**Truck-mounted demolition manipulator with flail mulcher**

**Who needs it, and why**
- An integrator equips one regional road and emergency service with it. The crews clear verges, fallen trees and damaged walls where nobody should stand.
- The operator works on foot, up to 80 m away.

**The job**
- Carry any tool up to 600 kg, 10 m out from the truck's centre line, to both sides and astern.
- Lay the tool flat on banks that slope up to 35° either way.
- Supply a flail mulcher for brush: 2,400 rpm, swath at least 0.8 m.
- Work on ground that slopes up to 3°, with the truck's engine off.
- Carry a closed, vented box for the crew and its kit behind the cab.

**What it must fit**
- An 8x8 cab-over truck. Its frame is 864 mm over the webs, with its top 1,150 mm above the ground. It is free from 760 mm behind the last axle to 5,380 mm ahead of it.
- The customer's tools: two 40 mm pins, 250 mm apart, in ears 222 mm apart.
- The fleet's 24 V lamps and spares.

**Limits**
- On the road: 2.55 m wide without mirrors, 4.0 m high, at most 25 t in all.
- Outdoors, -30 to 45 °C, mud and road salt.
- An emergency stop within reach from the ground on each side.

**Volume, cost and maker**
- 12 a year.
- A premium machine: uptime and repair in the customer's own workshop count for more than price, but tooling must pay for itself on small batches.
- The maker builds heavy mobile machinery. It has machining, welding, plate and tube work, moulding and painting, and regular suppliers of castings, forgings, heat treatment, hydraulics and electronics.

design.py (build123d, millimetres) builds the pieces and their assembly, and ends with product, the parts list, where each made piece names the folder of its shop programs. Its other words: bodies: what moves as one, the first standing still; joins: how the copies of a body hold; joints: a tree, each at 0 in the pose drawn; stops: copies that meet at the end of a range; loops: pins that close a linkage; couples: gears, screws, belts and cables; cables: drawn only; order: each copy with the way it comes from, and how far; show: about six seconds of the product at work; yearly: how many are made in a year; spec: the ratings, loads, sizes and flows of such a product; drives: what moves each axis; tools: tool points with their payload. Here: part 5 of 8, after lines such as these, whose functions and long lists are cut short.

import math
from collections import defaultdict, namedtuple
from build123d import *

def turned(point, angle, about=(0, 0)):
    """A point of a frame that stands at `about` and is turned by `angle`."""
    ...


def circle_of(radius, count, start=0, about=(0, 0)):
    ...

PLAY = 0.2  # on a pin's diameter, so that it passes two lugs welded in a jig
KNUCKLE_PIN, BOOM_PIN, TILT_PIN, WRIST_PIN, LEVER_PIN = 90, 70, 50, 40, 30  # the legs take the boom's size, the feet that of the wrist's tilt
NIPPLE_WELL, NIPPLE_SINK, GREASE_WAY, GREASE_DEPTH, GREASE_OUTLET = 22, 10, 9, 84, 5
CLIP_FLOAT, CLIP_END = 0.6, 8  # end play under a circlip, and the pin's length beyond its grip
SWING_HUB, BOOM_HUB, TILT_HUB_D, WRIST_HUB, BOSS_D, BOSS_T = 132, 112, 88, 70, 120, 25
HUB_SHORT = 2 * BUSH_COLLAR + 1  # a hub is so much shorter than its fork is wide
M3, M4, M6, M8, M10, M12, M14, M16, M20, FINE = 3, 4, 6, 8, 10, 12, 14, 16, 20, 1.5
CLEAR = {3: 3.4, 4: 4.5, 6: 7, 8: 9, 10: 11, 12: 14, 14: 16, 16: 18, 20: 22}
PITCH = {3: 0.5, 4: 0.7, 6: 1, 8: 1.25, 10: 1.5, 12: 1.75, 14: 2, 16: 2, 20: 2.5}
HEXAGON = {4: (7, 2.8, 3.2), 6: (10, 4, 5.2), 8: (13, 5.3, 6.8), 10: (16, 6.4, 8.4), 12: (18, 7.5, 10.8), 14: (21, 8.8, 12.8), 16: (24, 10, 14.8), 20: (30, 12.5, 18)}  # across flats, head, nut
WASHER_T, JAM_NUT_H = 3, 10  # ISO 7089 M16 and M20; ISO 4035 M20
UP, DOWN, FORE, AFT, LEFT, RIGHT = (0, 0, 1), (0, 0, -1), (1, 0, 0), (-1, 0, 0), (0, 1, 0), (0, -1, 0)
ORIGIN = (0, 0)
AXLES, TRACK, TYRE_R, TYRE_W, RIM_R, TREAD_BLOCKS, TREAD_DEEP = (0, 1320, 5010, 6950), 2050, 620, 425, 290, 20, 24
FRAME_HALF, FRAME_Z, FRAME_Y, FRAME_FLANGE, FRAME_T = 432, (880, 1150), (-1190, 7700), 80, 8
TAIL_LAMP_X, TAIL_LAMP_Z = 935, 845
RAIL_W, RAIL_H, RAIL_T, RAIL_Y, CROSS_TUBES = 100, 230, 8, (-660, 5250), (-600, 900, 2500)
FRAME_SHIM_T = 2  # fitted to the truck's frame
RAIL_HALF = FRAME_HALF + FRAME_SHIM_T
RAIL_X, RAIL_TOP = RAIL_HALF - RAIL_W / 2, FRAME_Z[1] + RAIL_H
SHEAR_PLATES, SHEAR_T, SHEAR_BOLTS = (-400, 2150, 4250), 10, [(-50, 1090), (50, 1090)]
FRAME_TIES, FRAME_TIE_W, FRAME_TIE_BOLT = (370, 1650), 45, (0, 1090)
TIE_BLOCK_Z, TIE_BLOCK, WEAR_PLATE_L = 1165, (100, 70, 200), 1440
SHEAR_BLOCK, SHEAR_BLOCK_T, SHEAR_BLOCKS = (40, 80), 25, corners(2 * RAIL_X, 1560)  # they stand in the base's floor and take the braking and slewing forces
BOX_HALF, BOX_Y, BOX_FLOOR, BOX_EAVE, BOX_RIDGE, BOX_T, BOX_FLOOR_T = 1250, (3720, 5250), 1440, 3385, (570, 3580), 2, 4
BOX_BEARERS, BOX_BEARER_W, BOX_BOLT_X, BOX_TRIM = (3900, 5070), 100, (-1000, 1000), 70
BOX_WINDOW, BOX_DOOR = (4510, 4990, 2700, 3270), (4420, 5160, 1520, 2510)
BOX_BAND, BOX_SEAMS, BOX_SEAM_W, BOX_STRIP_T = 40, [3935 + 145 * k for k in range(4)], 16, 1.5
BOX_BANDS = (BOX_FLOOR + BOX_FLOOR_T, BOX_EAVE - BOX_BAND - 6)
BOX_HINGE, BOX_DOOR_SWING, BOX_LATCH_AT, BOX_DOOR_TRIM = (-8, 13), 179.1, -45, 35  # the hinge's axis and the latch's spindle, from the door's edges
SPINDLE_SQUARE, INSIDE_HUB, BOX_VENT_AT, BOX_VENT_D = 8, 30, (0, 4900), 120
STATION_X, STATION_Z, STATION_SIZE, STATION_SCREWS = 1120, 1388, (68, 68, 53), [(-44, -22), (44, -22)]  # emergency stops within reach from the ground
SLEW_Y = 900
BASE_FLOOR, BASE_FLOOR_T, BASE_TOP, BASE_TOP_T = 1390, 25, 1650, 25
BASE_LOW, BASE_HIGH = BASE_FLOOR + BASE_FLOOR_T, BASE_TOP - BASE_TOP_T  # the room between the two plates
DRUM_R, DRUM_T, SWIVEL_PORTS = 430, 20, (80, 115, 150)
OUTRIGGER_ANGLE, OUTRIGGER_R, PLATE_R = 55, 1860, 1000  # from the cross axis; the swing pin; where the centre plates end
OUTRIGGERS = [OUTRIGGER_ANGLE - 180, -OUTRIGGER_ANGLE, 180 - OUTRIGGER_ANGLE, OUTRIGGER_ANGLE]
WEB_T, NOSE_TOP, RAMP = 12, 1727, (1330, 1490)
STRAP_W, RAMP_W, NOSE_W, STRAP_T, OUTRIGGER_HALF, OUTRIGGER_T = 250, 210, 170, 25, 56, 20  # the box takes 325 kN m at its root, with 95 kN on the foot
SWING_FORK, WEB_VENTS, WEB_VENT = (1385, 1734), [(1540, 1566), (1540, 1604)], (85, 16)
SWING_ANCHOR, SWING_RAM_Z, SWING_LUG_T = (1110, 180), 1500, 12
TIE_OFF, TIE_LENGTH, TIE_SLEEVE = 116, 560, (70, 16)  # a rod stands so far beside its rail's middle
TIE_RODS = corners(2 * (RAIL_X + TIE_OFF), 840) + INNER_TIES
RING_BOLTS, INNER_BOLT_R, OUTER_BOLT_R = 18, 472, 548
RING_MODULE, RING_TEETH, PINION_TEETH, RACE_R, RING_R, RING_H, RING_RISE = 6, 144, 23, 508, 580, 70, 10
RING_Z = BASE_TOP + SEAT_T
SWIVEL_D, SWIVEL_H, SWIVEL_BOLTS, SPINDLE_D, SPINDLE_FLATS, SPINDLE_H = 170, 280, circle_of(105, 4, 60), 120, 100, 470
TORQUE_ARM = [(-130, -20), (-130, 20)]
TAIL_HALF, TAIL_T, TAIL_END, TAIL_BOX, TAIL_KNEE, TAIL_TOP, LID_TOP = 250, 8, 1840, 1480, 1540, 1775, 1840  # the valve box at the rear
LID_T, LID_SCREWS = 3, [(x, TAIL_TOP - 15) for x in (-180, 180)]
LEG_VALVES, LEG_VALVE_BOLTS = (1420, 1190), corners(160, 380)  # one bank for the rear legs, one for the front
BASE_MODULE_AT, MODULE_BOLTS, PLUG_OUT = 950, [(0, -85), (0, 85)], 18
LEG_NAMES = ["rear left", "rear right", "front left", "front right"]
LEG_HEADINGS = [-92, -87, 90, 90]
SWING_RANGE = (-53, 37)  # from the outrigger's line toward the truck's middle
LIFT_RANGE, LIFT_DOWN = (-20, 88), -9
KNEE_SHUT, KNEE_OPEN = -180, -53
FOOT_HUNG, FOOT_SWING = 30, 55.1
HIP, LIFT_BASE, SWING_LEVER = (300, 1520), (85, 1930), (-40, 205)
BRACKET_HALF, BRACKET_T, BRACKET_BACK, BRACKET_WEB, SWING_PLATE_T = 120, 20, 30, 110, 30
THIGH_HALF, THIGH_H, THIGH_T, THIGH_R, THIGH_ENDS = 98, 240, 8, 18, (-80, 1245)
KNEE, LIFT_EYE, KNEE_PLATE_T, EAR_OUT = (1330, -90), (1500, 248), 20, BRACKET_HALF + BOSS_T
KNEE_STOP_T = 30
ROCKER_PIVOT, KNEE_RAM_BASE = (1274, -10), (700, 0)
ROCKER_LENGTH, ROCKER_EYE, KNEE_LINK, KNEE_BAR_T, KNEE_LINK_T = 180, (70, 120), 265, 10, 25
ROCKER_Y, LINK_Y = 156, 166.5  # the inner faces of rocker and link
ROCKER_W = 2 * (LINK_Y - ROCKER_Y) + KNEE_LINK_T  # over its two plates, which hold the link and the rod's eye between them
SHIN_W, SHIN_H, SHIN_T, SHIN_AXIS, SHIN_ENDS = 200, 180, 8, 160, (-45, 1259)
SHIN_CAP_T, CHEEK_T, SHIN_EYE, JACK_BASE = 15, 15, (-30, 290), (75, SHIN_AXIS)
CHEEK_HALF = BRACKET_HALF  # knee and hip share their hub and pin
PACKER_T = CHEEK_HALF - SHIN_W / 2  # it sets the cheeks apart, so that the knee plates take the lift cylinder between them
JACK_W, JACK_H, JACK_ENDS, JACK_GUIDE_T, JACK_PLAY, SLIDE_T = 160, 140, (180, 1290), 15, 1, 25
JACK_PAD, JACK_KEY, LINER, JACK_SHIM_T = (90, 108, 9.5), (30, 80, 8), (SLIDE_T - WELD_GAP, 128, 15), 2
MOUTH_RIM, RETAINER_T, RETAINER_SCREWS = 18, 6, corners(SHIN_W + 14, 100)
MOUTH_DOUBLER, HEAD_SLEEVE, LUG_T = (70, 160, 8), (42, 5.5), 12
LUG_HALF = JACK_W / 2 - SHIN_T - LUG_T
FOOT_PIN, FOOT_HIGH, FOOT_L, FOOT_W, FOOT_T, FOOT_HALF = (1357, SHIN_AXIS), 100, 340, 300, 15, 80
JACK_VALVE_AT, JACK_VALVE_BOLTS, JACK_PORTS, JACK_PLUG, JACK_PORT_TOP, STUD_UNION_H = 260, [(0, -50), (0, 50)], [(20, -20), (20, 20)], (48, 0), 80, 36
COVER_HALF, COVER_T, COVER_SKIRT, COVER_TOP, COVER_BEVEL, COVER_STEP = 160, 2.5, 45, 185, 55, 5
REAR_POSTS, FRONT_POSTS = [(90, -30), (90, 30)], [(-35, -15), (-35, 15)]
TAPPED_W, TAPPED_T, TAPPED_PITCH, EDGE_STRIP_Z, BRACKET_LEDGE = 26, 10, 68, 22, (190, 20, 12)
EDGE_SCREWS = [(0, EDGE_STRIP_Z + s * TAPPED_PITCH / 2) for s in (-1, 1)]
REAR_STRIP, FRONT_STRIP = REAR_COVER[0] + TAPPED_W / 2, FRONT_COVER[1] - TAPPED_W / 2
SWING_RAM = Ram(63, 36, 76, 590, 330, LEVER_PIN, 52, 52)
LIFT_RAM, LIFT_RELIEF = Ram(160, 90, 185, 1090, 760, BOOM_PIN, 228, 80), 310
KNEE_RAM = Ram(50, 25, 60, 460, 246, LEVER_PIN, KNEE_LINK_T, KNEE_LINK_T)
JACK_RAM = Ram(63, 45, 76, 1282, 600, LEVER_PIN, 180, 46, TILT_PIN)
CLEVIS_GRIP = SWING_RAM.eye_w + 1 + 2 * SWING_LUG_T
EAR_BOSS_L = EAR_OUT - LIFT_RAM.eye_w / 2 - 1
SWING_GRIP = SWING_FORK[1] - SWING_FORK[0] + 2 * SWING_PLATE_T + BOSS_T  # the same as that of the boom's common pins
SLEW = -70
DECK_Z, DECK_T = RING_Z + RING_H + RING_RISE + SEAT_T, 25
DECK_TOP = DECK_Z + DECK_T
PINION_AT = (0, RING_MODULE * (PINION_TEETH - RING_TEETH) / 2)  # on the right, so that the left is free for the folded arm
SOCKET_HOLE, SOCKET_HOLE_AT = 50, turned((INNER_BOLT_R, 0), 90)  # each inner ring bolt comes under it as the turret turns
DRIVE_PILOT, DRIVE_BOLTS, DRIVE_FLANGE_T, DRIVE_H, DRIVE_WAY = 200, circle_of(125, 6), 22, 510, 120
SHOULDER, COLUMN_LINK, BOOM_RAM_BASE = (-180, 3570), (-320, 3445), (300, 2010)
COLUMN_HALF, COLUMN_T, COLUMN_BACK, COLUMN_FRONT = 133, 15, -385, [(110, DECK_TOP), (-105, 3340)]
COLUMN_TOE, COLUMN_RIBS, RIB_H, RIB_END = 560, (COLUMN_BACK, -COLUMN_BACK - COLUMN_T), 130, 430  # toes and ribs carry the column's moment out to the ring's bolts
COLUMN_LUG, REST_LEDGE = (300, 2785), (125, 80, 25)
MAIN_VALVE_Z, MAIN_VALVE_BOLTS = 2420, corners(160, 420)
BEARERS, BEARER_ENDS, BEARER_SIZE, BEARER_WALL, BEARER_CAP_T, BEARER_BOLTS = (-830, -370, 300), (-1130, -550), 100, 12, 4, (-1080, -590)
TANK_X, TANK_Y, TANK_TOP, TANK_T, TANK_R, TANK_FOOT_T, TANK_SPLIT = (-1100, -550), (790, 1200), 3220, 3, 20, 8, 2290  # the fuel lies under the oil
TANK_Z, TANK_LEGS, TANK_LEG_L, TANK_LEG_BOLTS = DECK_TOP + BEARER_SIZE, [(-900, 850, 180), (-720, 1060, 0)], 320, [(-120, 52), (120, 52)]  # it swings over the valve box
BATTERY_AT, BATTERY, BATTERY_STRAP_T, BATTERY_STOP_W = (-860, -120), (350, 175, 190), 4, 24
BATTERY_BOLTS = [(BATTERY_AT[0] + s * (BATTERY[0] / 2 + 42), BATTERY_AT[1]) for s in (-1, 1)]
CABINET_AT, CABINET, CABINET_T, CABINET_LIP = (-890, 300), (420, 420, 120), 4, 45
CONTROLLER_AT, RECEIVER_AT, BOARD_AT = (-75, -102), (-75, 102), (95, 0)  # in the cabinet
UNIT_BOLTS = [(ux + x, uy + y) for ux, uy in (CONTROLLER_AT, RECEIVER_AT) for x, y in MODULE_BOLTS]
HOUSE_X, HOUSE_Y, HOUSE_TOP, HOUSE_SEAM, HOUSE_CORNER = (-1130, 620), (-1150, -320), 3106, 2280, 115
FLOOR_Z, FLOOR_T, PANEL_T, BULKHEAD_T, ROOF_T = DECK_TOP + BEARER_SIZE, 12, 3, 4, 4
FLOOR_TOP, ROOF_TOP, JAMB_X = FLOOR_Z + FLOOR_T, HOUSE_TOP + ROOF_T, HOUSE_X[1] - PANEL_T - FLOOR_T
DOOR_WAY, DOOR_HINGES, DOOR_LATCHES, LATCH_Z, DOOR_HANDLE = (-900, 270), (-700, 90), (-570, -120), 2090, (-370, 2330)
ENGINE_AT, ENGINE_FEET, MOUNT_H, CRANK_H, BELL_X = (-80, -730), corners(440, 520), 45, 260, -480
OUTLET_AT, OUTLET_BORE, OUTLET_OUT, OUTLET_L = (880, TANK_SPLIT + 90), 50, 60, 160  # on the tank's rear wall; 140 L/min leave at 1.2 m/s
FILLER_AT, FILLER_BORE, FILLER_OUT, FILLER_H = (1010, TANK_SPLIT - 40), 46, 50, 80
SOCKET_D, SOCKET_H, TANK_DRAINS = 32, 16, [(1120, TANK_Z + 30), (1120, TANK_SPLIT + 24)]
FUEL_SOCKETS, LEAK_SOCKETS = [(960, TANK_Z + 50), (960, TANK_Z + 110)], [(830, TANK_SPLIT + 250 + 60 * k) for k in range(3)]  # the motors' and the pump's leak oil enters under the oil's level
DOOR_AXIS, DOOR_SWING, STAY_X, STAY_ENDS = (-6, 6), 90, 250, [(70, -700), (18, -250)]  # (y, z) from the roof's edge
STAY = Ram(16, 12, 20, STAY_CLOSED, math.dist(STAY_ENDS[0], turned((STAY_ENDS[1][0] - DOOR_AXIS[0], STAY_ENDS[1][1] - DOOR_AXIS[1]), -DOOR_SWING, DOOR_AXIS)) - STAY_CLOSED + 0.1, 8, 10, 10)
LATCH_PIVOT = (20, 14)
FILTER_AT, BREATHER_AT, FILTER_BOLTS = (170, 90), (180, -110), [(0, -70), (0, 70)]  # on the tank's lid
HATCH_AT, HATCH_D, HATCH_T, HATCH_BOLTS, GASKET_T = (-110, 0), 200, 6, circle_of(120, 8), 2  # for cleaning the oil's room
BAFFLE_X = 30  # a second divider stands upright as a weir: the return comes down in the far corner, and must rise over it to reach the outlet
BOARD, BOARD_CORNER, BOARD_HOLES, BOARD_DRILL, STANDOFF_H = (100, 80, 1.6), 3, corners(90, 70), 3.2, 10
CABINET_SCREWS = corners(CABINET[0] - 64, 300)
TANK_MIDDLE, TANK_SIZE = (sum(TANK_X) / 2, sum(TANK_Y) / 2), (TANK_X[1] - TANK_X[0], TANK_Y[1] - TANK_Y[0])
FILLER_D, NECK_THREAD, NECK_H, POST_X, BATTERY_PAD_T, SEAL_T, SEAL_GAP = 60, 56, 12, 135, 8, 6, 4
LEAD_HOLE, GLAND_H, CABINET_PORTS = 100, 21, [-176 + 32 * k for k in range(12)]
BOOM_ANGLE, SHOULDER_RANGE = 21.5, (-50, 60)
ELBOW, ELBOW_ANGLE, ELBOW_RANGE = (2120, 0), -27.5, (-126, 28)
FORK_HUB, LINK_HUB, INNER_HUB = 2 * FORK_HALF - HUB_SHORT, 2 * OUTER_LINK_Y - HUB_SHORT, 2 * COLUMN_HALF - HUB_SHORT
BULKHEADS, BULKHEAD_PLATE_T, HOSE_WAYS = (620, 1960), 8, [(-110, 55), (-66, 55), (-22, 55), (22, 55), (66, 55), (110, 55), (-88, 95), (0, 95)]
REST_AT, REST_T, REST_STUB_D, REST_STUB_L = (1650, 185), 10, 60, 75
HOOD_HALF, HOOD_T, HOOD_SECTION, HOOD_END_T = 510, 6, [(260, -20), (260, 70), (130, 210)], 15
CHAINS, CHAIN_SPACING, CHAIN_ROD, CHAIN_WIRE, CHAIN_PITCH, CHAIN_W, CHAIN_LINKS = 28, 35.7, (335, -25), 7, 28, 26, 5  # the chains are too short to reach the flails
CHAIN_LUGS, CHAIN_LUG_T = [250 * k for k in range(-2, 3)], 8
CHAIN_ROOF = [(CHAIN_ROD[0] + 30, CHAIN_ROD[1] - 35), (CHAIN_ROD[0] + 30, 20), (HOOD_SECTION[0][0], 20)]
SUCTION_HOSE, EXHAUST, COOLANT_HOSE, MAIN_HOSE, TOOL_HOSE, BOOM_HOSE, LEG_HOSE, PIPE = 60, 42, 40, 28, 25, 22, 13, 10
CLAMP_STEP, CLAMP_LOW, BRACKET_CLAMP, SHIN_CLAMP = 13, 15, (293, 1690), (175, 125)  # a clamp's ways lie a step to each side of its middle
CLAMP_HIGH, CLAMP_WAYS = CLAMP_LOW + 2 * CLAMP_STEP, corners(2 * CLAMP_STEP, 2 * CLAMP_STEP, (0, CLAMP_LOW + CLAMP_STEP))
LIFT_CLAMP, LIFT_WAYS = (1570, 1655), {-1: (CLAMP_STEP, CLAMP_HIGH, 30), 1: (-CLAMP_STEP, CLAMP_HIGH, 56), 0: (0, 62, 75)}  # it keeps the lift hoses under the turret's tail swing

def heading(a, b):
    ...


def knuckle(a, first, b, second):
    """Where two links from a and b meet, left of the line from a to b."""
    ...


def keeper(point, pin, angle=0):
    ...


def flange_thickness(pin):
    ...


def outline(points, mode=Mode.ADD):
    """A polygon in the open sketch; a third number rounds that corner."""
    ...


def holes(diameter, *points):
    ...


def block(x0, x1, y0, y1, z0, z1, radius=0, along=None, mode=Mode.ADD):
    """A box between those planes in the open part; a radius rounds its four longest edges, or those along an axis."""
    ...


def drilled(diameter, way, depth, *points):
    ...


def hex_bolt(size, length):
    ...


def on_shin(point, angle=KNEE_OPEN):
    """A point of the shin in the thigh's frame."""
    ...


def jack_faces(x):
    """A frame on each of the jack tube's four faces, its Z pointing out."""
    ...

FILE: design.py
def make_chain_lug():
    (wall, low), (lip, top) = HOOD_SECTION[0], (v - HOOD_T for v in CHAIN_ROOF[1])
    with BuildPart() as piece:
        with BuildSketch():
            outline([(wall, low), (CHAIN_ROD[0] - 15, CHAIN_ROD[1] - 17, 20), (lip, CHAIN_ROD[1] - 17), (lip, top, 16), (wall, top)])
            holes(CLEAR[M10], CHAIN_ROD)
        extrude(amount=CHAIN_LUG_T)
    return piece.part


def make_bearing_bolt_with_thread_lock():
    return hex_bolt(M14, 30)

def chain_length():
    """Links that hang from the origin, the middle of the top link's wire."""
    r = (CHAIN_W - CHAIN_WIRE) / 2
    with BuildPart() as link:
        with BuildSketch(Plane.YZ, mode=Mode.PRIVATE) as middle:
            SlotOverall(CHAIN_PITCH + CHAIN_WIRE, 2 * r, rotation=90)
        with BuildSketch():
            with Locations((0, r)):
                RegularPolygon(CHAIN_WIRE / 2, 6)
        sweep(path=middle.sketch.wire())
    return Part([Pos(0, 0, -(CHAIN_PITCH + CHAIN_WIRE) / 2 - k * (CHAIN_PITCH - 0.05)) * Rot(0, 0, 90 * k) * link.part.solid() for k in range(CHAIN_LINKS)])


def make_curtain_chain():
    return chain_length()


def make_hose_clamp():
    """Rubber inserts fit its ways to the thinner lines"""
    with BuildPart() as piece:
        block(-15, 15, -28, 28, 0, 56, 2)
        drilled(BOOM_HOSE + 2, FORE, 30, *[(-15, *p) for p in CLAMP_WAYS])
    return piece.part


# --- Putting it together: each copy gets its place, its body, its joins and its step of the order in one call

PLACES, BODIES = defaultdict(list), defaultdict(list)
JOINS, JOINTS, STOPS, LOOPS, COUPLES, DRIVES, CABLES = [], [], [], [], [], [], []
HERE = Location()
CARRY = 500  # how far a piece is carried in, unless its step says otherwise


def at(point, angle=0, y=0):
    """A frame at a point of the link's plane, its X raised by the angle."""
    return Pos(point[0], y, point[1]) * Rot(0, -angle, 0)


def beside(inner, thickness, hand):
    """A plate in the link's plane, its inner face so far to the left (hand 1) or the right (-1)."""
    return Pos(0, inner + thickness if hand > 0 else -inner, 0) * Rot(90, 0, 0)


def across(x):
    """A plate square to the link, from x onward."""
    return Pos(x, 0, 0) * Location(Plane.YZ)


def outward(point, y, hand, angle=0):
    """A round piece on a pin's axis, so far out from the middle, its Z pointing out."""
    return at(point, angle, hand * y) * Rot(-90 * hand, 0, 0)


def facing(point, way):
    return Location(Plane(point, z_dir=way))


def spot(frame, point=(0, 0, 0)):
    return list((frame * Pos(*point)).position)


def course(frame, way):
    return list((frame * Pos(*way)).position - frame.position)


def last(piece, back=0):
    return f"{piece}-{len(PLACES[piece]) - back}"


def copies(piece, shape):
    return [place * shape for place in PLACES[piece]]


def joint(name, kind, on, moves, frame, axis, span=None, **more):
    JOINTS.append({"name": name, "type": kind, "on": on, "moves": moves, "at": spot(frame), "axis": course(frame, axis), **({"range": [round(v, 1) for v in span]} if span else {}), **more})


def loop(first, second, frame):
    LOOPS.append({"between": [first, second], "at": spot(frame), "axis": course(frame, RIGHT)})


def drive(name, by, rated, peak, speed):
    # A cylinder's ratings lie within what 240 bar give on its piston side in mid-range; its rod side and the ends of the range give less
    # Only the slew drive has a disc brake: holding valves lock each cylinder, and its worm locks the rotator
    DRIVES.append({"joint": name, "by": list(by), "rated": rated, "peak": peak, "speed": speed, "brake": True})


class Bench:
    """A group that is built aside, in a frame of its own."""

    def __init__(self, name, frame, body):
        self.name, self.frame, self.body, self.steps = name, frame, body, []

    def within(self, frame, body=None):
        """The same group, seen from another link."""
        view = Bench(self.name, frame, body or self.body)
        view.steps = self.steps
        return view

    def copy(self, piece, place=HERE, body=None, **joins):
        PLACES[piece].append(self.frame * place)
        name = last(piece)
        BODIES[body or self.body].append(name)
        JOINS.extend([name, other, how] for how, others in joins.items() for other in ([others] if isinstance(others, str) else others))
        return name

    def step(self, names, way, travel=CARRY):
        """way: where it comes from, a list of straight moves from its place outward, or how it is formed in place."""
        if isinstance(way, list):
            move = {"path": [course(self.frame, leg) for leg in way]}
        else:
            move = {"in_place": way} if isinstance(way, str) else {"from": course(self.frame, way), "travel": travel}
        self.steps.append({"put": names, **(move if self.steps else {})})
        return names

    def put(self, piece, place=HERE, way=None, body=None, travel=CARRY, **joins):
        """One copy; it comes along its own Z unless a way is given."""
        return self.step([self.copy(piece, place, body, **joins)], way or tuple(course(place, UP)), travel)[0]

    def pair(self, piece, inner, thickness, place=HERE, way=None, **joins):
        return [self.put(piece, place * beside(inner, thickness, hand), way or (0, hand, 0), **joins) for hand in (-1, 1)]

    def screws(self, piece, place, points, z=0, travel=120, then=None):
        """then: the move that brings them in from the side, where something hangs over them."""
        return self.step([self.copy(piece, place * Pos(x, y, z)) for x, y in points], [course(place, (0, 0, travel)), then] if then else tuple(course(place, UP)), travel)

    def nuts(self, place, points, z=0):
        """A washer, a full nut and a jam nut on each M20 end."""
        for piece, rise in (("Washer M20", 0), ("Nut M20", WASHER_T), ("Jam nut M20", WASHER_T + HEXAGON[M20][2])):
            self.screws(piece, place, points, z + rise, 50)

    def unions(self, place, plate):
        self.step([self.copy("Bulkhead union", place * Pos(*point)) for point in HOSE_WAYS[:-1]], tuple(course(place, DOWN)), 60)
        self.screws("Union lock nut", place, HOSE_WAYS[:-1], BULKHEAD_PLATE_T, 40)
        self.put("Harness grommet", place * Pos(*HOSE_WAYS[-1]), travel=60, snap=plate)

    def take(self, group, way, travel=CARRY):
        self.steps.append({"group": group.name, "steps": group.steps})
        self.step(["@" + group.name], way, travel)

    def caps(self, piece, axis, ends, tube):
        for x, way in ((ends[0] - BEARER_CAP_T, AFT), (ends[1], FORE)):
            self.put(piece, axis * across(x), tuple(course(axis, way)), travel=60, weld=tube)

    def boss(self, piece, place, plates, head, length=BOSS_T, lock="Pin lock ring"):
        """A welded boss; on the side of the pin's head it carries the ring that keeps the pin from turning."""
        name = self.put(piece, place, weld=plates)
        if head:
            self.put(lock, place * Pos(0, 0, length), weld=name)

    def bushes(self, piece, point, length, seat):
        return [self.put(piece, outward(point, length / 2, hand), press=seat) for hand in (-1, 1)]

    def keeper_screw(self, size, place, body=None):
        piece = "Button screw M8x30" if size == KNUCKLE_PIN else "Button screw M8x16 with thread lock"
        self.put(piece, place * Pos(*keeper(ORIGIN, size), flange_thickness(size)), body=body)

    def pin(self, piece, size, place, flange=False, clip=0, greased=0, body=None, clip_from=None, **joins):
        """A pivot pin with its keeper screw and nipple, or with a circlip at that grip."""
        name, far_way = self.put(piece, place, body=body, **joins), clip_from and [course(place, (0, 0, -15 * max(greased, 1))), clip_from]
        if flange:
            self.keeper_screw(size, place, body)
        for end, way in ((Pos(0, 0, flange_thickness(size)), None), (Pos(0, 0, -clip - CLIP_END) * Rot(180, 0, 0), far_way))[:greased]:
            self.put("Grease nipple", place * end * Pos(0, 0, -NIPPLE_SINK), way, body)
        if clip:
            self.put(f"Circlip {size}", place * Pos(0, 0, -clip - CLIP_FLOAT - 0.05) * Rot(180, 0, 0), far_way, body, 60, snap=name)
        return name

    def main_pin(self, piece, size, half, point, hand, angle=0, body=None, clip_from=None):
        """A pin that holds up boom or leg: its flange lies in a lock ring, and both its keeper screw and a circlip keep it in."""
        self.pin(piece, size, outward(point, half, hand, angle), True, 2 * half, 1, body, clip_from)

    def ram(self, name, piece, ram, base, eye, on, to, y=0, way=UP, roll=0):
        """A cylinder between two pins: its two bodies, their joints, and the loop that the rod's eye closes."""
        start, end = at(base, heading(base, eye), y), at(eye, heading(base, eye), y)
        parts = self.step([self.copy(f"{piece} barrel", start * Rot(roll, 0, 0), f"{name} barrel"), self.copy(f"{piece} rod", end * Rot(roll, 0, 0), f"{name} rod")], way)
        out = math.dist(base, eye) - ram.closed
        joint(f"{name} barrel", "hinge", on, f"{name} barrel", self.frame * start, RIGHT)
        joint(f"{name} rod", "slide", f"{name} barrel", f"{name} rod", self.frame * end, FORE, (-out, ram.stroke - out))
        loop(f"{name} rod", to, self.frame * end)
        return parts


def made(folder, material, finish, **more):
    return {"folder": folder, "material": material, "finish": finish, **more}


def bought(name, finish=None, kg=None, material="steel", **more):
    return {"bought": name, **({"finish": finish} if finish else {}), **({"material": material, "grams": round(kg * 1000, 1)} if kg else {}), **more}


def thread(size, start, way, length, male=False, pitch=None):
    return {"male": male, "d": size, "pitch": pitch or PITCH[size], "from": list(start), "to": [a + b * length for a, b in zip(start, way)]}


def ram_name(ram, valve):
    return f"hydraulic cylinder {ram.bore}/{ram.rod} x {ram.stroke}, bushed eyes {ram.pin} and {ram.eye_pin or ram.pin} mm, 240 bar, with {valve}"


TRUCK = "8x8 cab-over truck chassis KAMAZ 63501 on 425/85 R21 tyres"
BOX_HINGES, BOX_LATCH = "weld-on van body hinge, stainless, 120 long", "weld-on quarter-turn door latch with detent and through spindle 8 square, stainless, 130 high"
WINDOW = "double-glazed PVC window 480 x 570, bonded in"
STATIONS = [outward((hand * STATION_X, STATION_Z), BOX_BEARERS[0] + BOX_BEARER_W / 2, 1) for hand in (-1, 1)]


def fit_crew_box(machine):
    bench = Bench("crew box", HERE, "carrier")
    floor = bench.put("Box floor", Pos(0, 0, BOX_FLOOR))
    sides = {hand: bench.put("Box side panel", across(hand * (BOX_HALF - BOX_T / 2) - BOX_T / 2), UP, weld=floor) for hand in (-1, 1)}
    walls = []
    for end, y in zip((-1, 1), BOX_Y):
        for hand in (-1, 1):
            place = Location(Plane((0, y - end * BOX_T / 2, 0), x_dir=UP, z_dir=(0, hand, 0))) * Pos(0, 0, -BOX_T / 2)
            walls.append(bench.put("Box end panel", place, UP, weld=[floor, *walls[-1:] * (hand > 0)]))
            bench.put("Box corner post", Pos(hand * BOX_HALF, y, 0) * Rot(0, 0, heading(ORIGIN, (hand, end)) - 45), (hand, end, 0), weld=[walls[-1], sides[hand]])
        for piece in ("Box end trim", "Box gable trim"):
            bench.put(piece, beside(end * y, BOX_STRIP_T, end), (0, end, 0), weld=walls[-2:])
    for hand, side in sides.items():
        for piece, y, z in [*[("Box side trim", 0, z) for z in BOX_BANDS], *[("Box seam strip", y, 0) for y in BOX_SEAMS]]:
            bench.put(piece, Pos(0, y, z) * across(hand * (BOX_HALF + BOX_STRIP_T / 2) - BOX_STRIP_T / 2), (hand, 0, 0), weld=side)
    roof = bench.put("Box roof", weld=walls)
    on_side = lambda hand, y, z: Location(Plane((hand * BOX_HALF, y, z), x_dir=LEFT, z_dir=(hand, 0, 0)))
    for hand, side in sides.items():
        name, skin, level = f"{'right' if hand > 0 else 'left'} box door", across(hand * (BOX_HALF + BOX_T / 2) - BOX_T / 2), sum(BOX_DOOR[2:]) / 2
        frame = bench.put("Box door frame", skin, (hand, 0, 0), weld=side)
        leaf, spindle = Bench(name, HERE, name), on_side(hand, BOX_DOOR[1] + BOX_LATCH_AT, level)
        door = leaf.put("Box door", skin)
        for place in (on_side(hand, BOX_DOOR[0], z) for z in (BOX_DOOR[2] + 200, BOX_DOOR[3] - 200)):
            leaf.step([leaf.copy("Box door hinge", place, "carrier", weld=frame), leaf.copy("Box hinge strap", place, weld=door)], (hand, 0, 0))
        latch = leaf.step([leaf.copy("Box door latch", spindle, weld=door), leaf.copy("Box latch handle", spindle, f"{name} latch")], (hand, 0, 0))
        leaf.put("Box inside handle", spindle * Rot(0, 180, 0), body=f"{name} latch")
        leaf.put("Bolt M4x8", spindle * Rot(0, 180, 0) * Pos(0, 0, INSIDE_HUB + 2), body=f"{name} latch")
        bench.take(leaf, (hand, 0, 0))
        bench.put("Box latch keeper", on_side(hand, BOX_DOOR[1], level), weld=last("Box corner post", hand < 0))
        joint(name, "hinge", "carrier", name, on_side(hand, BOX_DOOR[0], level) * at(BOX_HINGE), RIGHT, (0, BOX_DOOR_SWING), holds_by="hand", after={f"{name} latch": 90})
        joint(f"{name} latch", "hinge", name, f"{name} latch", spindle, UP, (0, 90), holds_by=latch)
    machine.take(bench, UP)
    machine.put("Roof vent", Pos(*BOX_VENT_AT, BOX_RIDGE[1] + BOX_T), glue=roof)
    middle, bolts = (sum(BOX_WINDOW[:2]) / 2, sum(BOX_WINDOW[2:]) / 2), BOX_FLOOR + BOX_FLOOR_T
    for (hand, side), x in zip(sides.items(), BOX_BOLT_X):
        for y in BOX_BEARERS:
            machine.put("Button screw M8x12", Pos(x, y, bolts), [(0, 0, middle[1] - bolts), (0, middle[0] - y, 0), (hand * CARRY, 0, 0)])
        machine.step([machine.copy("Window frame", on_side(hand, *middle), glue=side), machine.copy("Window pane", on_side(hand, *middle))], (hand, 0, 0))


def build_carrier():
    machine = Bench("machine", HERE, "carrier")
    truck = [machine.copy(piece) for piece in ("Truck chassis", "Truck cab", "Cab glazing")]
    for hand in (-1, 1):
        truck.append(machine.copy("Truck fuel tank", Pos(hand * FRAME_HALF, 3080, 0) * Rot(0, 0, 90 - 90 * hand)))
        truck += [machine.copy(piece, Pos(hand * TAIL_LAMP_X, FRAME_Y[0] + 20, TAIL_LAMP_Z)) for piece in ("Tail lamp", "Reversing lamp")]
        truck += [machine.copy("Truck tyre", Pos(hand * TRACK / 2, y, TYRE_R) * Rot(0, 90 * hand, 0)) for y in AXLES]
    machine.step(truck, UP)

    frame = Bench("subframe", HERE, "carrier")
    middle, rails = FRAME_Z[1] + RAIL_H / 2, {}
    rails[-1] = frame.put("Subframe rail", Pos(-RAIL_X, 0, middle) * Rot(0, 0, 90))
    tubes = [frame.put("Subframe cross tube", Pos(0, y, middle), weld=rails[-1]) for y in CROSS_TUBES]
    rails[1] = frame.put("Subframe rail", Pos(RAIL_X, 0, middle) * Rot(0, 0, 90), FORE, weld=tubes)
    for y in BOX_BEARERS:
        axis = Pos(0, y, (RAIL_TOP + BOX_FLOOR) / 2)
        frame.caps("Box bearer cap", axis, (50 - BOX_HALF, BOX_HALF - 50), frame.put("Box bearer", axis, weld=rails.values()))
    kinds = ((SHEAR_PLATES, "Shear plate", SHEAR_BOLTS), (FRAME_TIES, "Frame tie", [FRAME_TIE_BOLT]))
    flanks = [(Pos(0, y, 0) * Rot(0, 0, 90 - 90 * hand) * across(RAIL_HALF), rail, *kind) for hand, rail in rails.items() for stations, *kind in kinds for y in stations]
    for place, rail, piece, _ in flanks:
        frame.put(piece, place, weld=rail)
    for hand, rail in rails.items():
        frame.put("Wear plate", Pos(hand * RAIL_X, SLEW_Y, RAIL_TOP), weld=rail)
    for x, y in TIE_RODS:
        frame.put("Tie block", Pos(x, SLEW_Y + y, TIE_BLOCK_Z) * Rot(0, 0, 180 * (x < math.copysign(RAIL_X, x))), DOWN, weld=rails[1 if x > 0 else -1])
    for x, y in SHEAR_BLOCKS:
        frame.put("Shear block", Pos(x, SLEW_Y + y, RAIL_TOP), weld=rails[1 if x > 0 else -1])
    machine.take(frame, UP)
    for place, _, _, bolts in flanks:
        machine.step([machine.copy("Frame shim", place * Pos(*bolt, -FRAME_SHIM_T)) for bolt in bolts], [(0, 0, -90), course(place, (0, 0, 30)), (0, 0, 2 * CARRY)])
        machine.screws("Washer M16", place, bolts, SHEAR_T)
        machine.screws("Bolt M16x45 with thread lock", place, bolts, SHEAR_T + WASHER_T)
        for piece, rise in (("Washer M16", 0), ("Nut M16 with thread lock", WASHER_T)):
            machine.screws(piece, place * Rot(0, 180, 0), bolts, FRAME_SHIM_T + FRAME_T + rise, 250, (0, 0, 2 * CARRY))
    for station in STATIONS:
        machine.put("Stop station", station, UP)
        machine.screws("Bolt M6x16", station, STATION_SCREWS, 9, then=(0, 0, CARRY))
    fit_crew_box(machine)
    machine.take(build_base(), UP)
    machine.screws("Tie rod", BASE, TIE_RODS, (BASE_TOP + TIE_BLOCK_Z + TIE_LENGTH) / 2, TIE_LENGTH)
    machine.nuts(BASE, TIE_RODS, BASE_TOP)
    machine.nuts(BASE * Rot(0, 180, 0), TIE_RODS, -TIE_BLOCK_Z)
    return machine


SLEW_RING = "four-point ball slewing bearing 1160 x 80, sealed, hardened internal gear module 6 x 144"
SWIVEL = "hydraulic swivel joint, 3 ways, 250 bar, with 12-way 10 A slip ring and absolute encoder"
BASE = Pos(0, SLEW_Y, 0)
TAIL = BASE * Rot(0, 0, -90)
HANDS = [1, -1, -1, 1]  # the side of each leg that looks to the truck's middle


def build_base():
    bench = Bench("base", BASE, "carrier")
    floor = bench.put("Base floor", Pos(0, 0, BASE_FLOOR))
    walls = [bench.put("Base wall", Rot(0, 0, angle) * across(DRUM_R), UP, weld=floor) for angle in (0, 90, 180, 270)]
    walls += [bench.put("Tie sleeve", Pos(*point) * Rot(0, -90, 0), UP, weld=floor) for point in TIE_RODS]
    straps = []
    for angle, hand in zip(OUTRIGGERS, HANDS):
        arm = bench.within(BASE * Rot(0, 0, angle))
        sole = arm.put("Outrigger sole", Pos(0, 0, BASE_FLOOR), weld=floor)
        nose = arm.put("Swing hub", Pos(OUTRIGGER_R, 0, SWING_FORK[0] + HUB_SHORT / 2), weld=sole)
        webs = arm.pair("Outrigger web", OUTRIGGER_HALF, OUTRIGGER_T, way=UP, weld=[floor, sole, nose])
        straps.append(arm.put("Outrigger strap", weld=[*webs, nose]))
        for z in (SWING_LUG_T - CLEVIS_GRIP, CLEVIS_GRIP - SWING_LUG_T):
            arm.put("Anchor lug", Pos(SWING_ANCHOR[0], hand * SWING_ANCHOR[1], SWING_RAM_Z + (z - hand * SWING_LUG_T) / 2) * Rot(90 - 90 * hand, 0, 0), (0, hand, 0), weld=webs[hand > 0])
        arm.put("Hose clamp", outward(LIFT_CLAMP, OUTRIGGER_HALF + OUTRIGGER_T, hand), weld=webs[hand > 0])
        walls += webs
    tail = bench.within(TAIL)
    pan = tail.put("Tail pan", way=FORE, weld=floor)
    sides = tail.pair("Tail side", TAIL_HALF - TAIL_T, TAIL_T, way=UP, weld=[pan, floor])
    bench.put("Base ring seat", Pos(0, 0, BASE_TOP), weld=bench.put("Base top", Pos(0, 0, BASE_HIGH), weld=walls + straps + sides))
    tail.put("Boom rest", beside(TAIL_HALF, 20, 1), UP, weld=sides[1])
    for k, angle in enumerate(OUTRIGGERS):
        for z, flip in ((SWING_FORK[0] + HUB_SHORT / 2, 180), (SWING_FORK[1] - HUB_SHORT / 2, 0)):
            bench.put("Knuckle bush", Rot(0, 0, angle) * Pos(OUTRIGGER_R, 0, z) * Rot(flip, 0, 0), press=f"Swing hub-{k + 1}")
    for x in LEG_VALVES:
        tail.put("Leg valve", Pos(x, 0, BASE_LOW))
        tail.screws("Bolt M8x20", Pos(x, 0, BASE_LOW), LEG_VALVE_BOLTS, 12)
    tail.put("Controller", Pos(BASE_MODULE_AT, 0, BASE_LOW), [(15, 0, 30), (0, 0, CARRY)])
    tail.screws("Button screw M8x16 with thread lock", Pos(BASE_MODULE_AT, 0, BASE_LOW), MODULE_BOLTS, 8)
    tail.put("Tail lid")
    tail.screws("Button screw M8x12", across(TAIL_END + LID_T), LID_SCREWS)
    bench.step([bench.copy("Swivel body", Pos(0, 0, BASE_LOW)), bench.copy("Swivel spindle", Pos(0, 0, BASE_LOW) * Rot(0, 0, SLEW), "turret")], UP)
    bench.screws("Bolt M12x25", Pos(0, 0, BASE_LOW), SWIVEL_BOLTS, 12, CARRY)
    bench.step([bench.copy("Slew ring inner", Pos(0, 0, RING_Z)), bench.copy("Slew ring outer", Pos(0, 0, RING_Z) * Rot(0, 0, SLEW), "turret")], UP)
    for piece, rise in (("Washer M20", 0), ("Ring bolt M20x110", WASHER_T)):
        bench.screws(piece, Pos(0, 0, RING_Z), circle_of(INNER_BOLT_R, RING_BOLTS), RING_H + rise)
    joint("slew", "hinge", "carrier", "turret", BASE * Pos(0, 0, RING_Z + (RING_H + RING_RISE) / 2), UP, (-180, 180))  # one full turn; swivel and slip ring let it go on
    return bench


CHECKS = "pilot-operated check valves and position sensor"
RELIEVED = f"counterbalance valves that relieve at {LIFT_RELIEF} bar (it holds 350) and position sensor"


def leg_frames(k):
    lift, knee = (LIFT_DOWN, KNEE_OPEN) if k < 2 else (LIFT_RANGE[1], KNEE_SHUT)
    bracket = BASE * Pos(*turned((OUTRIGGER_R, 0), OUTRIGGERS[k])) * Rot(0, 0, LEG_HEADINGS[k])
    return bracket, bracket * at(HIP, lift), bracket * at(HIP, lift) * at(KNEE, knee), lift, knee


def build_bracket(leg, frame, hand):
    bench = Bench(f"{leg} bracket", frame, f"{leg} bracket")
    web = bench.put("Bracket web", across(BRACKET_WEB))
    plates = [bench.put("Swing plate", Pos(0, 0, z), AFT, weld=web) for z in (SWING_FORK[0] - SWING_PLATE_T, SWING_FORK[1])]
    bench.put("Knuckle boss", Pos(0, 0, SWING_FORK[1] + SWING_PLATE_T), weld=plates[1])
    sides = bench.pair("Bracket side", BRACKET_HALF, BRACKET_T, weld=[web, *plates])
    for s, side in zip((-1, 1), sides):
        for point in (HIP, LIFT_BASE):
            bench.boss("Pin boss", outward(point, BRACKET_HALF, s), side, s != hand)
        for z in (SWING_FORK[0] - SWING_PLATE_T, SWING_FORK[1] + SWING_PLATE_T - BRACKET_LEDGE[2]):
            bench.put("Bracket ledge", Pos(0, s * (BRACKET_HALF + BRACKET_T + BRACKET_LEDGE[1] / 2), z), (0, s, 0), weld=side)
    for z in (-1, 1):
        middle = SWING_RAM_Z + z * (CLEVIS_GRIP - SWING_LUG_T) / 2
        bench.put("Swing lever", Pos(0, 0, middle - hand * SWING_LUG_T / 2) * Rot(90 - 90 * hand, 0, 0), (0, hand, 0), weld=sides[hand > 0])
    bench.put("Hose clamp", outward(BRACKET_CLAMP, BRACKET_HALF + BRACKET_T, hand), weld=sides[hand > 0])
    return bench


def build_thigh(leg, frame, hand):
    bench = Bench(f"{leg} thigh", frame, f"{leg} thigh")
    right = bench.put("Thigh half", Rot(180, 0, 0))
    halves = {-1: right, 1: bench.put("Thigh half", way=LEFT, weld=right)}
    hip = bench.put("Leg hub", outward(ORIGIN, HUB_SHORT / 2 - BRACKET_HALF, 1), weld=halves.values())
    plates = {s: bench.put("Knee plate", beside(THIGH_HALF, KNEE_PLATE_T, s), (0, s, 0), weld=halves[s]) for s in (-1, 1)}
    bench.put("Knee stop", at(KNEE, KNEE_OPEN) * across(SHIN_ENDS[0] - SHIN_CAP_T - KNEE_STOP_T), weld=plates.values())
    knee = bench.put("Leg hub", outward(KNEE, HUB_SHORT / 2 - CHEEK_HALF, 1), weld=plates.values())
    for s in (-1, 1):
        bench.boss("Ear boss", outward(LIFT_EYE, EAR_OUT - EAR_BOSS_L, s, 180), plates[s], s != hand, EAR_BOSS_L)
    bench.put("Rocker stud", outward(ROCKER_PIVOT, -ROCKER_Y, -hand), (0, hand, 0), weld=plates.values())
    bench.put("Cylinder stud", outward(KNEE_RAM_BASE, -LINK_Y, -hand), (0, hand, 0), weld=halves.values())
    bench.bushes("Boom bush", ORIGIN, 2 * BRACKET_HALF - HUB_SHORT, hip)
    bench.bushes("Boom bush", KNEE, 2 * CHEEK_HALF - HUB_SHORT, knee)
    return bench


def build_shin(leg, frame, hand, foot_angle):
    axis = Pos(0, 0, SHIN_AXIS)
    jack = Bench(f"{leg} jack", frame, f"{leg} jack")
    tube = jack.put("Jack tube", axis)
    jack.put("Jack guide", axis * across(JACK_ENDS[0] - JACK_GUIDE_T), AFT, weld=tube)
    for s, lug in zip((-1, 1), jack.pair("Jack lug", LUG_HALF, LUG_T, at(FOOT_PIN), FORE, weld=tube)):
        jack.put("Foot boss", outward(FOOT_PIN, JACK_RAM.eye_w / 2 + 0.5, s), weld=lug)
    seats = [axis * face for face in jack_faces(JACK_ENDS[0] + JACK_PAD[0] / 2 + 8)]
    for seat in seats:
        jack.put("Jack pad key", seat, weld=tube)
    for seat, face in zip(seats, jack_faces(SHIN_ENDS[1] + SLIDE_T / 2)):  # stuck on with grease, they ride in with the jack
        jack.put("Jack pad shim", seat, travel=30)
        jack.put("Jack pad", seat * Pos(0, 0, JACK_SHIM_T), travel=30)
        for piece, rise in (("Jack liner", 0), ("Jack liner shim", LINER[2])):
            jack.put(piece, axis * face * Pos(0, 0, JACK_PLAY / 2 + rise), body=f"{leg} shin", travel=30)
    mouth = axis * across(SHIN_ENDS[1])
    foot = Bench(f"{leg} foot", frame * at(FOOT_PIN, foot_angle), f"{leg} foot")
    sole = foot.put("Foot plate", Pos(0, 0, -FOOT_HIGH))
    foot.pair("Foot rib", FOOT_HALF, FOOT_T, way=UP, weld=sole)

    bench = Bench(f"{leg} shin", frame, f"{leg} shin")
    tube = bench.put("Shin tube", axis)
    bench.put("Shin mouth", mouth, weld=tube)
    bench.put("Mouth doubler", axis * Pos(SHIN_ENDS[1] - MOUTH_DOUBLER[0] / 2, 0, SHIN_H / 2), weld=tube)
    bench.put("Shin cap", axis * across(SHIN_ENDS[0] - SHIN_CAP_T), AFT, weld=tube)
    for s, packer in zip((-1, 1), bench.pair("Shin packer", SHIN_W / 2, PACKER_T, weld=tube)):
        cheek = bench.put("Shin cheek", beside(CHEEK_HALF, CHEEK_T, s), (0, s, 0), weld=packer)
        bench.boss("Pin boss", outward(ORIGIN, CHEEK_HALF, s), cheek, s != hand)
        if s == hand:
            bench.put("Hose clamp", outward(SHIN_CLAMP, CHEEK_HALF + CHEEK_T, s, 90), weld=cheek)
    bench.put("Shin head sleeve", at(SHIN_EYE) * Rot(0, 0, 90), UP, weld=[last("Shin cheek", 1), cheek])
    # Cylinder and jack go in, and come out for service, at the foot's end.
    ram = bench.step([bench.copy("Jack cylinder barrel", at(JACK_BASE)), bench.copy("Jack cylinder rod", at(FOOT_PIN), jack.body)], FORE, 1600)
    bench.pin("Jack pin", LEVER_PIN, outward(JACK_BASE, CHEEK_HALF + CHEEK_T, hand), clip=2 * (CHEEK_HALF + CHEEK_T), press=last("Shin cheek", hand < 0))
    bench.screws("Stud union", axis, JACK_PORTS, JACK_PORT_TOP)
    bench.take(jack, FORE, 1600)
    bench.put("Liner retainer", mouth * Pos(0, 0, SLIDE_T))
    bench.screws("Button screw M8x30", mouth, RETAINER_SCREWS, SLIDE_T + RETAINER_T)
    bench.take(foot, FORE)
    bench.pin("Foot pin", TILT_PIN, outward(FOOT_PIN, FOOT_HALF + FOOT_T, -1, foot_angle - 90), flange=True, clip=2 * (FOOT_HALF + FOOT_T), body=foot.body)
    face = Pos(JACK_VALVE_AT, 0, SHIN_AXIS + SHIN_H / 2)
    bench.put("Jack valve", face)
    bench.screws("Bolt M6x16", face, JACK_VALVE_BOLTS, 9)
    joint(f"{leg} jack", "slide", bench.body, jack.body, frame * at(FOOT_PIN), FORE, (0, JACK_RAM.stroke))
    joint(f"{leg} foot", "hinge", jack.body, foot.body, foot.frame, RIGHT, [90 + s * FOOT_SWING - foot_angle for s in (-1, 1)], holds_by="load",
          after={f"{leg} lift": 15} if leg.startswith("rear") else {f"{leg} swing": 60, f"{leg} knee": 60})
    drive(f"{leg} jack", ram, 62000, 74000, 60)
    return bench

def fit_leg(machine, k):
    leg, hand = LEG_NAMES[k], HANDS[k]
    frame, thigh_frame, shin_frame, lift, knee = leg_frames(k)
    swung = LEG_HEADINGS[k] - OUTRIGGERS[k]
    bracket = machine.within(frame, f"{leg} bracket")
    joint(f"{leg} swing", "hinge", "carrier", bracket.body, frame * Pos(0, 0, HIP[1]), (0, 0, -hand), [hand * swung - v for v in reversed(SWING_RANGE)])
    joint(f"{leg} lift", "hinge", bracket.body, f"{leg} thigh", thigh_frame, RIGHT, [v - lift for v in LIFT_RANGE])
    joint(f"{leg} knee", "hinge", f"{leg} thigh", f"{leg} shin", shin_frame, RIGHT, (KNEE_SHUT - knee, KNEE_OPEN - knee))
    STOPS.append({"joint": f"{leg} knee", "at": KNEE_OPEN - knee, "between": [f"Shin cap-{k + 1}", f"Knee stop-{k + 1}"]})

    # The knee, with its rocker, link and cylinder, is put together on the bench.
    thigh = build_thigh(leg, thigh_frame, hand)
    shin = thigh.within(shin_frame, f"{leg} shin")
    shin.take(build_shin(leg, shin_frame, hand, (0 if k < 2 else FOOT_HUNG) - lift - knee), UP)
    shin.main_pin("Leg pin", BOOM_PIN, CHEEK_HALF + BOSS_T, ORIGIN, -hand)
    head = on_shin(SHIN_EYE, knee)
    tip = knuckle(ROCKER_PIVOT, ROCKER_LENGTH, head, KNEE_LINK)
    eye = turned(ROCKER_EYE, heading(ROCKER_PIVOT, tip), ROCKER_PIVOT)
    rocker, middle = Bench(f"{leg} rocker", thigh_frame, f"{leg} rocker"), hand * (ROCKER_Y + ROCKER_W / 2)
    sleeve = rocker.put("Spacer sleeve", outward(ROCKER_PIVOT, ROCKER_Y + KNEE_BAR_T, hand))
    for y, way in ((ROCKER_Y, -hand), (ROCKER_Y + ROCKER_W - KNEE_BAR_T, hand)):
        rocker.put("Knee rocker", at(ROCKER_PIVOT, heading(ROCKER_PIVOT, tip)) * beside(y, KNEE_BAR_T, hand), (0, way, 0), weld=sleeve)
    rocker.put("Knee link", at(tip, heading(tip, head)) * beside(LINK_Y, KNEE_LINK_T, hand), tuple(course(at(ORIGIN, heading(tip, head)), FORE)), f"{leg} link")
    ram = rocker.ram(f"{leg} knee", "Knee cylinder", KNEE_RAM, KNEE_RAM_BASE, eye, thigh.body, rocker.body, middle, UP)
    for point in (tip, eye):
        rocker.pin("Rocker pin", LEVER_PIN, outward(point, -ROCKER_Y, -hand), clip=ROCKER_W, press=last("Knee rocker", 1))
    thigh.take(rocker, (0, hand, 0))
    shin.pin("Shin head pin", LEVER_PIN, outward(SHIN_EYE, CHEEK_HALF + CHEEK_T, -hand), clip=CHEEK_HALF + CHEEK_T + LINK_Y + KNEE_LINK_T, press=last("Shin cheek", hand > 0))
    joint(rocker.body, "hinge", thigh.body, rocker.body, thigh_frame * at(ROCKER_PIVOT, y=middle), RIGHT)
    joint(f"{leg} link", "hinge", rocker.body, f"{leg} link", thigh_frame * at(tip, y=middle), RIGHT)
    loop(f"{leg} link", shin.body, thigh_frame * at(head, y=middle))
    drive(f"{leg} knee", ram, 3400, 4100, 8)
    for size, pin, point, y in ((WRIST_PIN, "Rocker stud", ROCKER_PIVOT, ROCKER_Y + ROCKER_W), (LEVER_PIN, "Cylinder stud", KNEE_RAM_BASE, LINK_Y + KNEE_RAM.base_w)):
        thigh.put(f"Circlip {size}", outward(point, y + CLIP_FLOAT + 0.05, hand), snap=last(pin))

    # Bracket and swing cylinder go on the outrigger.
    bracket.take(build_bracket(leg, frame, hand), FORE)
    bracket.pin("Knuckle pin", KNUCKLE_PIN, Pos(0, 0, SWING_FORK[1] + SWING_PLATE_T + BOSS_T), flange=True, clip=SWING_GRIP, greased=2, clip_from=(CARRY, 0, 0))
    level = machine.within(BASE * Rot(0, 0, OUTRIGGERS[k]) * Pos(0, 0, SWING_RAM_Z) * Rot(-90, 0, 0))
    anchor, lever = (SWING_ANCHOR[0], hand * SWING_ANCHOR[1]), turned((SWING_LEVER[0], hand * SWING_LEVER[1]), swung, (OUTRIGGER_R, 0))
    ram = level.ram(f"{leg} swing", "Swing cylinder", SWING_RAM, anchor, lever, "carrier", bracket.body, way=[(0, 0, hand * 130), (0, -CARRY, 0)], roll=90 - 90 * hand)
    drive(f"{leg} swing", ram, 6000, 8000, 10)
    for point, body, lug in ((anchor, "carrier", f"Anchor lug-{2 * k + 2}"), (lever, bracket.body, last("Swing lever"))):
        level.pin("Clevis pin", LEVER_PIN, outward(point, CLEVIS_GRIP / 2, -1), clip=CLEVIS_GRIP, body=body, clip_from=(0, 0, hand * 200), press=lug)

    # Then the leg, its lift cylinder and the two halves of the guard.
    bracket.take(thigh, FORE)
    bracket.main_pin("Leg pin", BOOM_PIN, BRACKET_HALF + BOSS_T, HIP, -hand, clip_from=(CARRY, 0, 0))
    ear = turned(LIFT_EYE, lift, HIP)
    line = heading(LIFT_BASE, ear)
    ram = bracket.ram(f"{leg} lift", "Lift cylinder", LIFT_RAM, LIFT_BASE, ear, bracket.body, thigh.body, way=tuple(course(at(ORIGIN, line), UP)))
    drive(f"{leg} lift", ram, 145000, 169000, 4)
    bracket.main_pin("Leg pin", BOOM_PIN, BRACKET_HALF + BOSS_T, LIFT_BASE, -hand)
    bracket.main_pin("Leg pin", BOOM_PIN, EAR_OUT, ear, -hand, lift + 180, thigh.body)
    for piece, point, part, posts, grow, strip in (("Rear leg cover", LIFT_BASE, "barrel", REAR_POSTS, 0, REAR_STRIP), ("Front leg cover", ear, "rod", FRONT_POSTS, COVER_STEP, FRONT_STRIP)):
        guard = Bench(f"{leg} {part} guard", frame * at(point, line), f"{leg} lift {part}")
        guard.put(piece)
        for s in (-1, 1):
            guard.put("Tapped strip", Pos(strip, 0, EDGE_STRIP_Z) * beside(COVER_HALF + grow - COVER_T - TAPPED_T, TAPPED_T, s), DOWN)
            guard.step([guard.copy("Button screw M8x12", outward((strip, z), COVER_HALF + grow, s)) for _, z in EDGE_SCREWS], (0, s, 0), 60)
        fitted = machine.within(guard.frame, guard.body)
        fitted.take(guard, UP)
        fitted.screws("Button screw M8x16 with thread lock", HERE, posts, COVER_TOP + grow)


SLEW_DRIVE = "slew drive: 45 cm3 axial piston motor, planetary gearbox 32:1, spring-applied disc brake 200 N m with shuttle valve, case-hardened pinion shaft module 6 x 23, 4500 N m"
TURRET = BASE * Rot(0, 0, SLEW)


def stowed(point):
    """A point of the arm in the turret's frame, with shoulder and elbow folded for the road."""
    return turned(turned(point, ELBOW_ANGLE + ELBOW_RANGE[0], ELBOW), BOOM_ANGLE + SHOULDER_RANGE[0], SHOULDER)


def fit_turret(machine):
    frame = Bench("turret frame", TURRET, "turret")
    deck = frame.put("Deck", Pos(0, 0, DECK_Z))
    frame.put("Deck ring seat", Pos(0, 0, DECK_Z) * Rot(180, 0, 0), weld=deck)
    back = frame.put("Column back", across(COLUMN_BACK), UP, weld=deck)
    sides = frame.pair("Column side", COLUMN_HALF, COLUMN_T, way=UP, weld=[deck, back])
    frame.put("Column front", at(COLUMN_FRONT[0], heading(*COLUMN_FRONT)), FORE, weld=sides)
    frame.put("Column cross rib", Pos(0, 0, DECK_TOP) * across(COLUMN_RIBS[1]), FORE, weld=[deck, *sides])
    for hand, side in zip((-1, 1), sides):
        for x in COLUMN_RIBS:
            frame.put("Column rib", Pos(0, 0, DECK_TOP) * Rot(0, 0, 90 - 90 * hand) * across(x), UP, weld=[deck, side])
    frame.put("Column lug", at(COLUMN_LUG) * beside(COLUMN_HALF + COLUMN_T, WEB_T, 1), LEFT, weld=sides[1])
    frame.put("Rest ledge", at(stowed(REST_AT), y=COLUMN_HALF + COLUMN_T) * Pos(0, 0, -REST_STUB_D / 2 - REST_LEDGE[2] - PLAY), LEFT, weld=sides[1])
    hubs = [(frame.put(piece, outward(point, -length / 2, 1), weld=sides), point, length) for piece, point, length in (("Boom hub", SHOULDER, FORK_HUB), ("Link hub", COLUMN_LINK, LINK_HUB))]
    for hand, side in zip((-1, 1), sides):
        frame.boss("Pin boss", outward(BOOM_RAM_BASE, COLUMN_HALF, hand), side, hand < 0)
    for x in BEARERS:
        axis = Pos(x, 0, DECK_TOP + BEARER_SIZE / 2) * Rot(0, 0, 90)
        frame.caps("Bearer cap", axis, BEARER_ENDS, frame.put("Housing bearer", axis, weld=deck))
    for hand in (-1, 1):
        frame.put("Battery stop", Pos(BATTERY_AT[0], BATTERY_AT[1] + hand * (BATTERY[1] + BATTERY_STOP_W / 2 + PLAY), DECK_TOP), weld=deck)
    for seat, point, length in hubs:
        frame.bushes("Boom bush", point, length, seat)
    turret = machine.within(TURRET, "turret")
    turret.take(frame, UP)
    turret.screws("Ring bolt M20x70", HERE, circle_of(OUTER_BOLT_R, RING_BOLTS), DECK_TOP)
    turret.put("Deck plug", Pos(*SOCKET_HOLE_AT, DECK_TOP), press=deck)
    turret.screws("Bolt M12x40", HERE, TORQUE_ARM, DECK_TOP, then=(-CARRY, 0, 0))

    gear = Pos(*PINION_AT, DECK_TOP)
    unit = turret.step([turret.copy("Slew gearbox", gear), turret.copy("Slew output shaft", gear * Rot(0, 0, -90), "slew pinion")], UP)
    turret.screws("Bolt M16x45 with thread lock", Pos(*PINION_AT), DRIVE_BOLTS, DECK_TOP + DRIVE_FLANGE_T, 55)
    joint("slew pinion", "hinge", "turret", "slew pinion", TURRET * gear, UP)
    COUPLES.append({"follows": "slew pinion", "drive": "slew", "ratio": -RING_TEETH / PINION_TEETH, "between": [unit[1], "Slew ring inner-1"]})
    drive("slew", unit, 24000, 28000, 22)


FLAP_HINGE, BONNET_LATCH = "weld-on flap hinge, 100 long, 16 knuckle", "spring-loaded over-centre bonnet latch, 210 long, weld-on"
DOOR_STAY = "self-locking telescopic door stay, 450 to 760 long, 1500 N, with weld-on brackets"
WORK_LAMP = "LED work lamp 24 V 48 W, square"
ENGINE = Pos(*ENGINE_AT, FLOOR_TOP + MOUNT_H)
PUMP = ENGINE * Pos(BELL_X, 0, CRANK_H) * Rot(0, 0, 180) * across(0)
MAIN_VALVE = Pos(COLUMN_BACK, 0, MAIN_VALVE_Z) * Rot(0, 0, 180) * across(0)
TANK = Pos(*TANK_MIDDLE)
CABINET_PLACE = Pos(*CABINET_AT, DECK_TOP)


def fit_controls(turret):
    turret.put("Main valve", MAIN_VALVE)
    turret.screws("Bolt M8x20", MAIN_VALVE, MAIN_VALVE_BOLTS, 12)
    for hand in (-1, 1):
        turret.put("Battery", Pos(BATTERY_AT[0], BATTERY_AT[1] + hand * BATTERY[1] / 2, DECK_TOP))
    turret.put("Battery fuse", Pos(BATTERY_AT[0] - POST_X, BATTERY_AT[1] - BATTERY[1] / 2, DECK_TOP + BATTERY[2]), clamp=last("Battery", 1))
    pad = turret.put("Battery pad", Pos(*BATTERY_AT, DECK_TOP + BATTERY[2]))
    turret.put("Battery strap", Pos(*BATTERY_AT, DECK_TOP), glue=pad)
    turret.screws("Bolt M12x25", HERE, BATTERY_BOLTS, DECK_TOP + BATTERY_STRAP_T)
    box = turret.within(TURRET * CABINET_PLACE)
    box.put("Cabinet")
    box.screws("Cable gland", across(CABINET[0] / 2), [(y, CABINET[2] / 2) for y in CABINET_PORTS], travel=20)
    box.put("Controller", Pos(*CONTROLLER_AT, CABINET_T))
    box.put("Radio receiver", Pos(*RECEIVER_AT, CABINET_T))
    box.screws("Bolt M8x20", HERE, UNIT_BOLTS, CABINET_T + 8)
    box.screws("Board standoff", Pos(*BOARD_AT), BOARD_HOLES, CABINET_T)
    box.put("Stop relay board", Pos(*BOARD_AT, CABINET_T + STANDOFF_H))
    box.screws("Board screw", Pos(*BOARD_AT), BOARD_HOLES, CABINET_T + STANDOFF_H + BOARD[2])
    cover = Bench("cabinet cover", box.frame, "turret")
    cover.pair("Cabinet seal", CABINET[1] / 2 + SEAL_GAP - SEAL_T, SEAL_T, Pos(0, 0, (CABINET[2] - SEAL_GAP) / 2), DOWN, glue=cover.put("Cabinet lid"))
    box.take(cover, UP)
    box.screws("Bolt M4x8", HERE, CABINET_SCREWS, CABINET[2] + 2)


def on_tank(point):
    """A frame on the tank's rear wall, its Z pointing out and its Y up."""
    return Pos(TANK_X[0], *point) * Rot(0, 0, 180) * across(0)


def fit_tank(turret):
    tank, wall, lid = Bench("tank", TURRET, "turret"), TANK * Pos(0, 0, TANK_Z + TANK_FOOT_T), TANK * Pos(0, 0, TANK_TOP)
    foot = tank.put("Tank foot", Pos(0, 0, TANK_Z))
    for x, y, turn in TANK_LEGS:
        tank.put("Tank leg", Pos(x, y, DECK_TOP) * Rot(0, 0, turn), DOWN, weld=foot)
    first = tank.put("Tank shell", wall, weld=foot)
    divider = tank.put("Tank divider", TANK * Pos(0, 0, TANK_SPLIT), AFT, weld=first)
    tank.put("Tank divider", TANK * Pos(0, 0, TANK_SPLIT + (TANK_SIZE[0] - PLAY) / 2) * across(BAFFLE_X) * Rot(0, 0, 90), AFT, weld=[first, divider])
    second = tank.put("Tank outlet shell", wall * Rot(0, 0, 180), AFT, weld=[foot, first, divider])
    tank.put("Filler neck", lid * Pos(*BREATHER_AT), weld=tank.put("Tank lid", lid * Pos(0, 0, -TANK_FOOT_T), weld=[first, second]))
    tank.put("Suction valve", on_tank(OUTLET_AT), weld=second)
    tank.put("Fuel filler elbow", on_tank(FILLER_AT), weld=second)
    for point in TANK_DRAINS + FUEL_SOCKETS + LEAK_SOCKETS:
        tank.put("Tank socket", on_tank(point), weld=second)
    for point in TANK_DRAINS:
        tank.put("Screw plug with thread lock", on_tank(point) * Pos(0, 0, SOCKET_H))
    tank.put("Filler cap", on_tank(FILLER_AT) * facing((0, FILLER_H, FILLER_OUT), LEFT), travel=60)
    tank.put("Filler cap", lid * Pos(*BREATHER_AT, NECK_H))
    tank.put("Oil filter", lid * Pos(*FILTER_AT), travel=800)
    tank.screws("Bolt M8x20", lid * Pos(*FILTER_AT), FILTER_BOLTS, 10)
    tank.put("Hatch gasket", lid * Pos(*HATCH_AT))
    tank.put("Tank hatch", lid * Pos(*HATCH_AT, 0.8 * GASKET_T))
    tank.screws("Bolt M8x20", lid * Pos(*HATCH_AT), HATCH_BOLTS, 0.8 * GASKET_T + HATCH_T)
    turret.take(tank, UP)
    for x, y, turn in TANK_LEGS:
        leg = Pos(x, y, DECK_TOP) * Rot(0, 0, turn)
        turret.screws("Bolt M12x25", leg, TANK_LEG_BOLTS, TANK_FOOT_T, 30, course(leg, (0, 150, 0)))


def fit_engine_door(hood, skirt, front, roof):
    """It swings up on its stay once both latches are thrown down."""
    skin, leaf = -HOUSE_Y[0], Bench("engine door", TURRET, "engine door")
    door = leaf.put("Engine door", beside(skin, PANEL_T, -1))
    leaf.put("Door handle", outward(DOOR_HANDLE, skin + PANEL_T, -1), weld=door)
    for place in (Pos(x, -skin, ROOF_TOP) for x in DOOR_HINGES):
        leaf.step([leaf.copy("Door hinge", place, hood.body, weld=roof), leaf.copy("Door hinge flap", place, weld=door)], RIGHT)
    hood.take(leaf, RIGHT)
    latches = {f"bonnet latch {k}": outward((x, LATCH_Z), skin, -1) for k, x in enumerate(DOOR_LATCHES, 1)}
    for name, place in latches.items():
        hood.put("Bonnet catch", place, body=leaf.body, weld=door)
        unit = hood.step([hood.copy("Bonnet latch", place, weld=skirt), hood.copy("Bonnet latch lever", place, name)], RIGHT)
        joint(name, "hinge", hood.body, name, TURRET * place * Pos(0, *LATCH_PIVOT), FORE, (0, 180), holds_by=unit)
    edge = Pos(STAY_X, -skin, ROOF_TOP)
    low, high = (edge * Rot(0, 0, 90) * at(point, heading(*STAY_ENDS)) for point in STAY_ENDS)
    stay = hood.step([hood.copy("Door stay", low, "door stay"), hood.copy("Door stay rod", high, "door stay rod"), hood.copy("Stay wall bracket", edge * Pos(0, PANEL_T, STAY_ENDS[0][1]), weld=front),
                      hood.copy("Stay door bracket", edge * Pos(0, 0, STAY_ENDS[1][1]), leaf.body, weld=door)], LEFT)
    joint(leaf.body, "hinge", hood.body, leaf.body, TURRET * Pos(sum(DOOR_HINGES) / 2, -skin, ROOF_TOP) * Pos(0, *DOOR_AXIS), AFT, (0, DOOR_SWING), holds_by=stay[:2], after=dict.fromkeys(latches, 180))
    joint("door stay", "hinge", hood.body, "door stay", TURRET * low, RIGHT)
    joint("door stay rod", "slide", "door stay", "door stay rod", TURRET * high, FORE, (-2, STAY.stroke - 2))
    loop("door stay rod", leaf.body, TURRET * high)
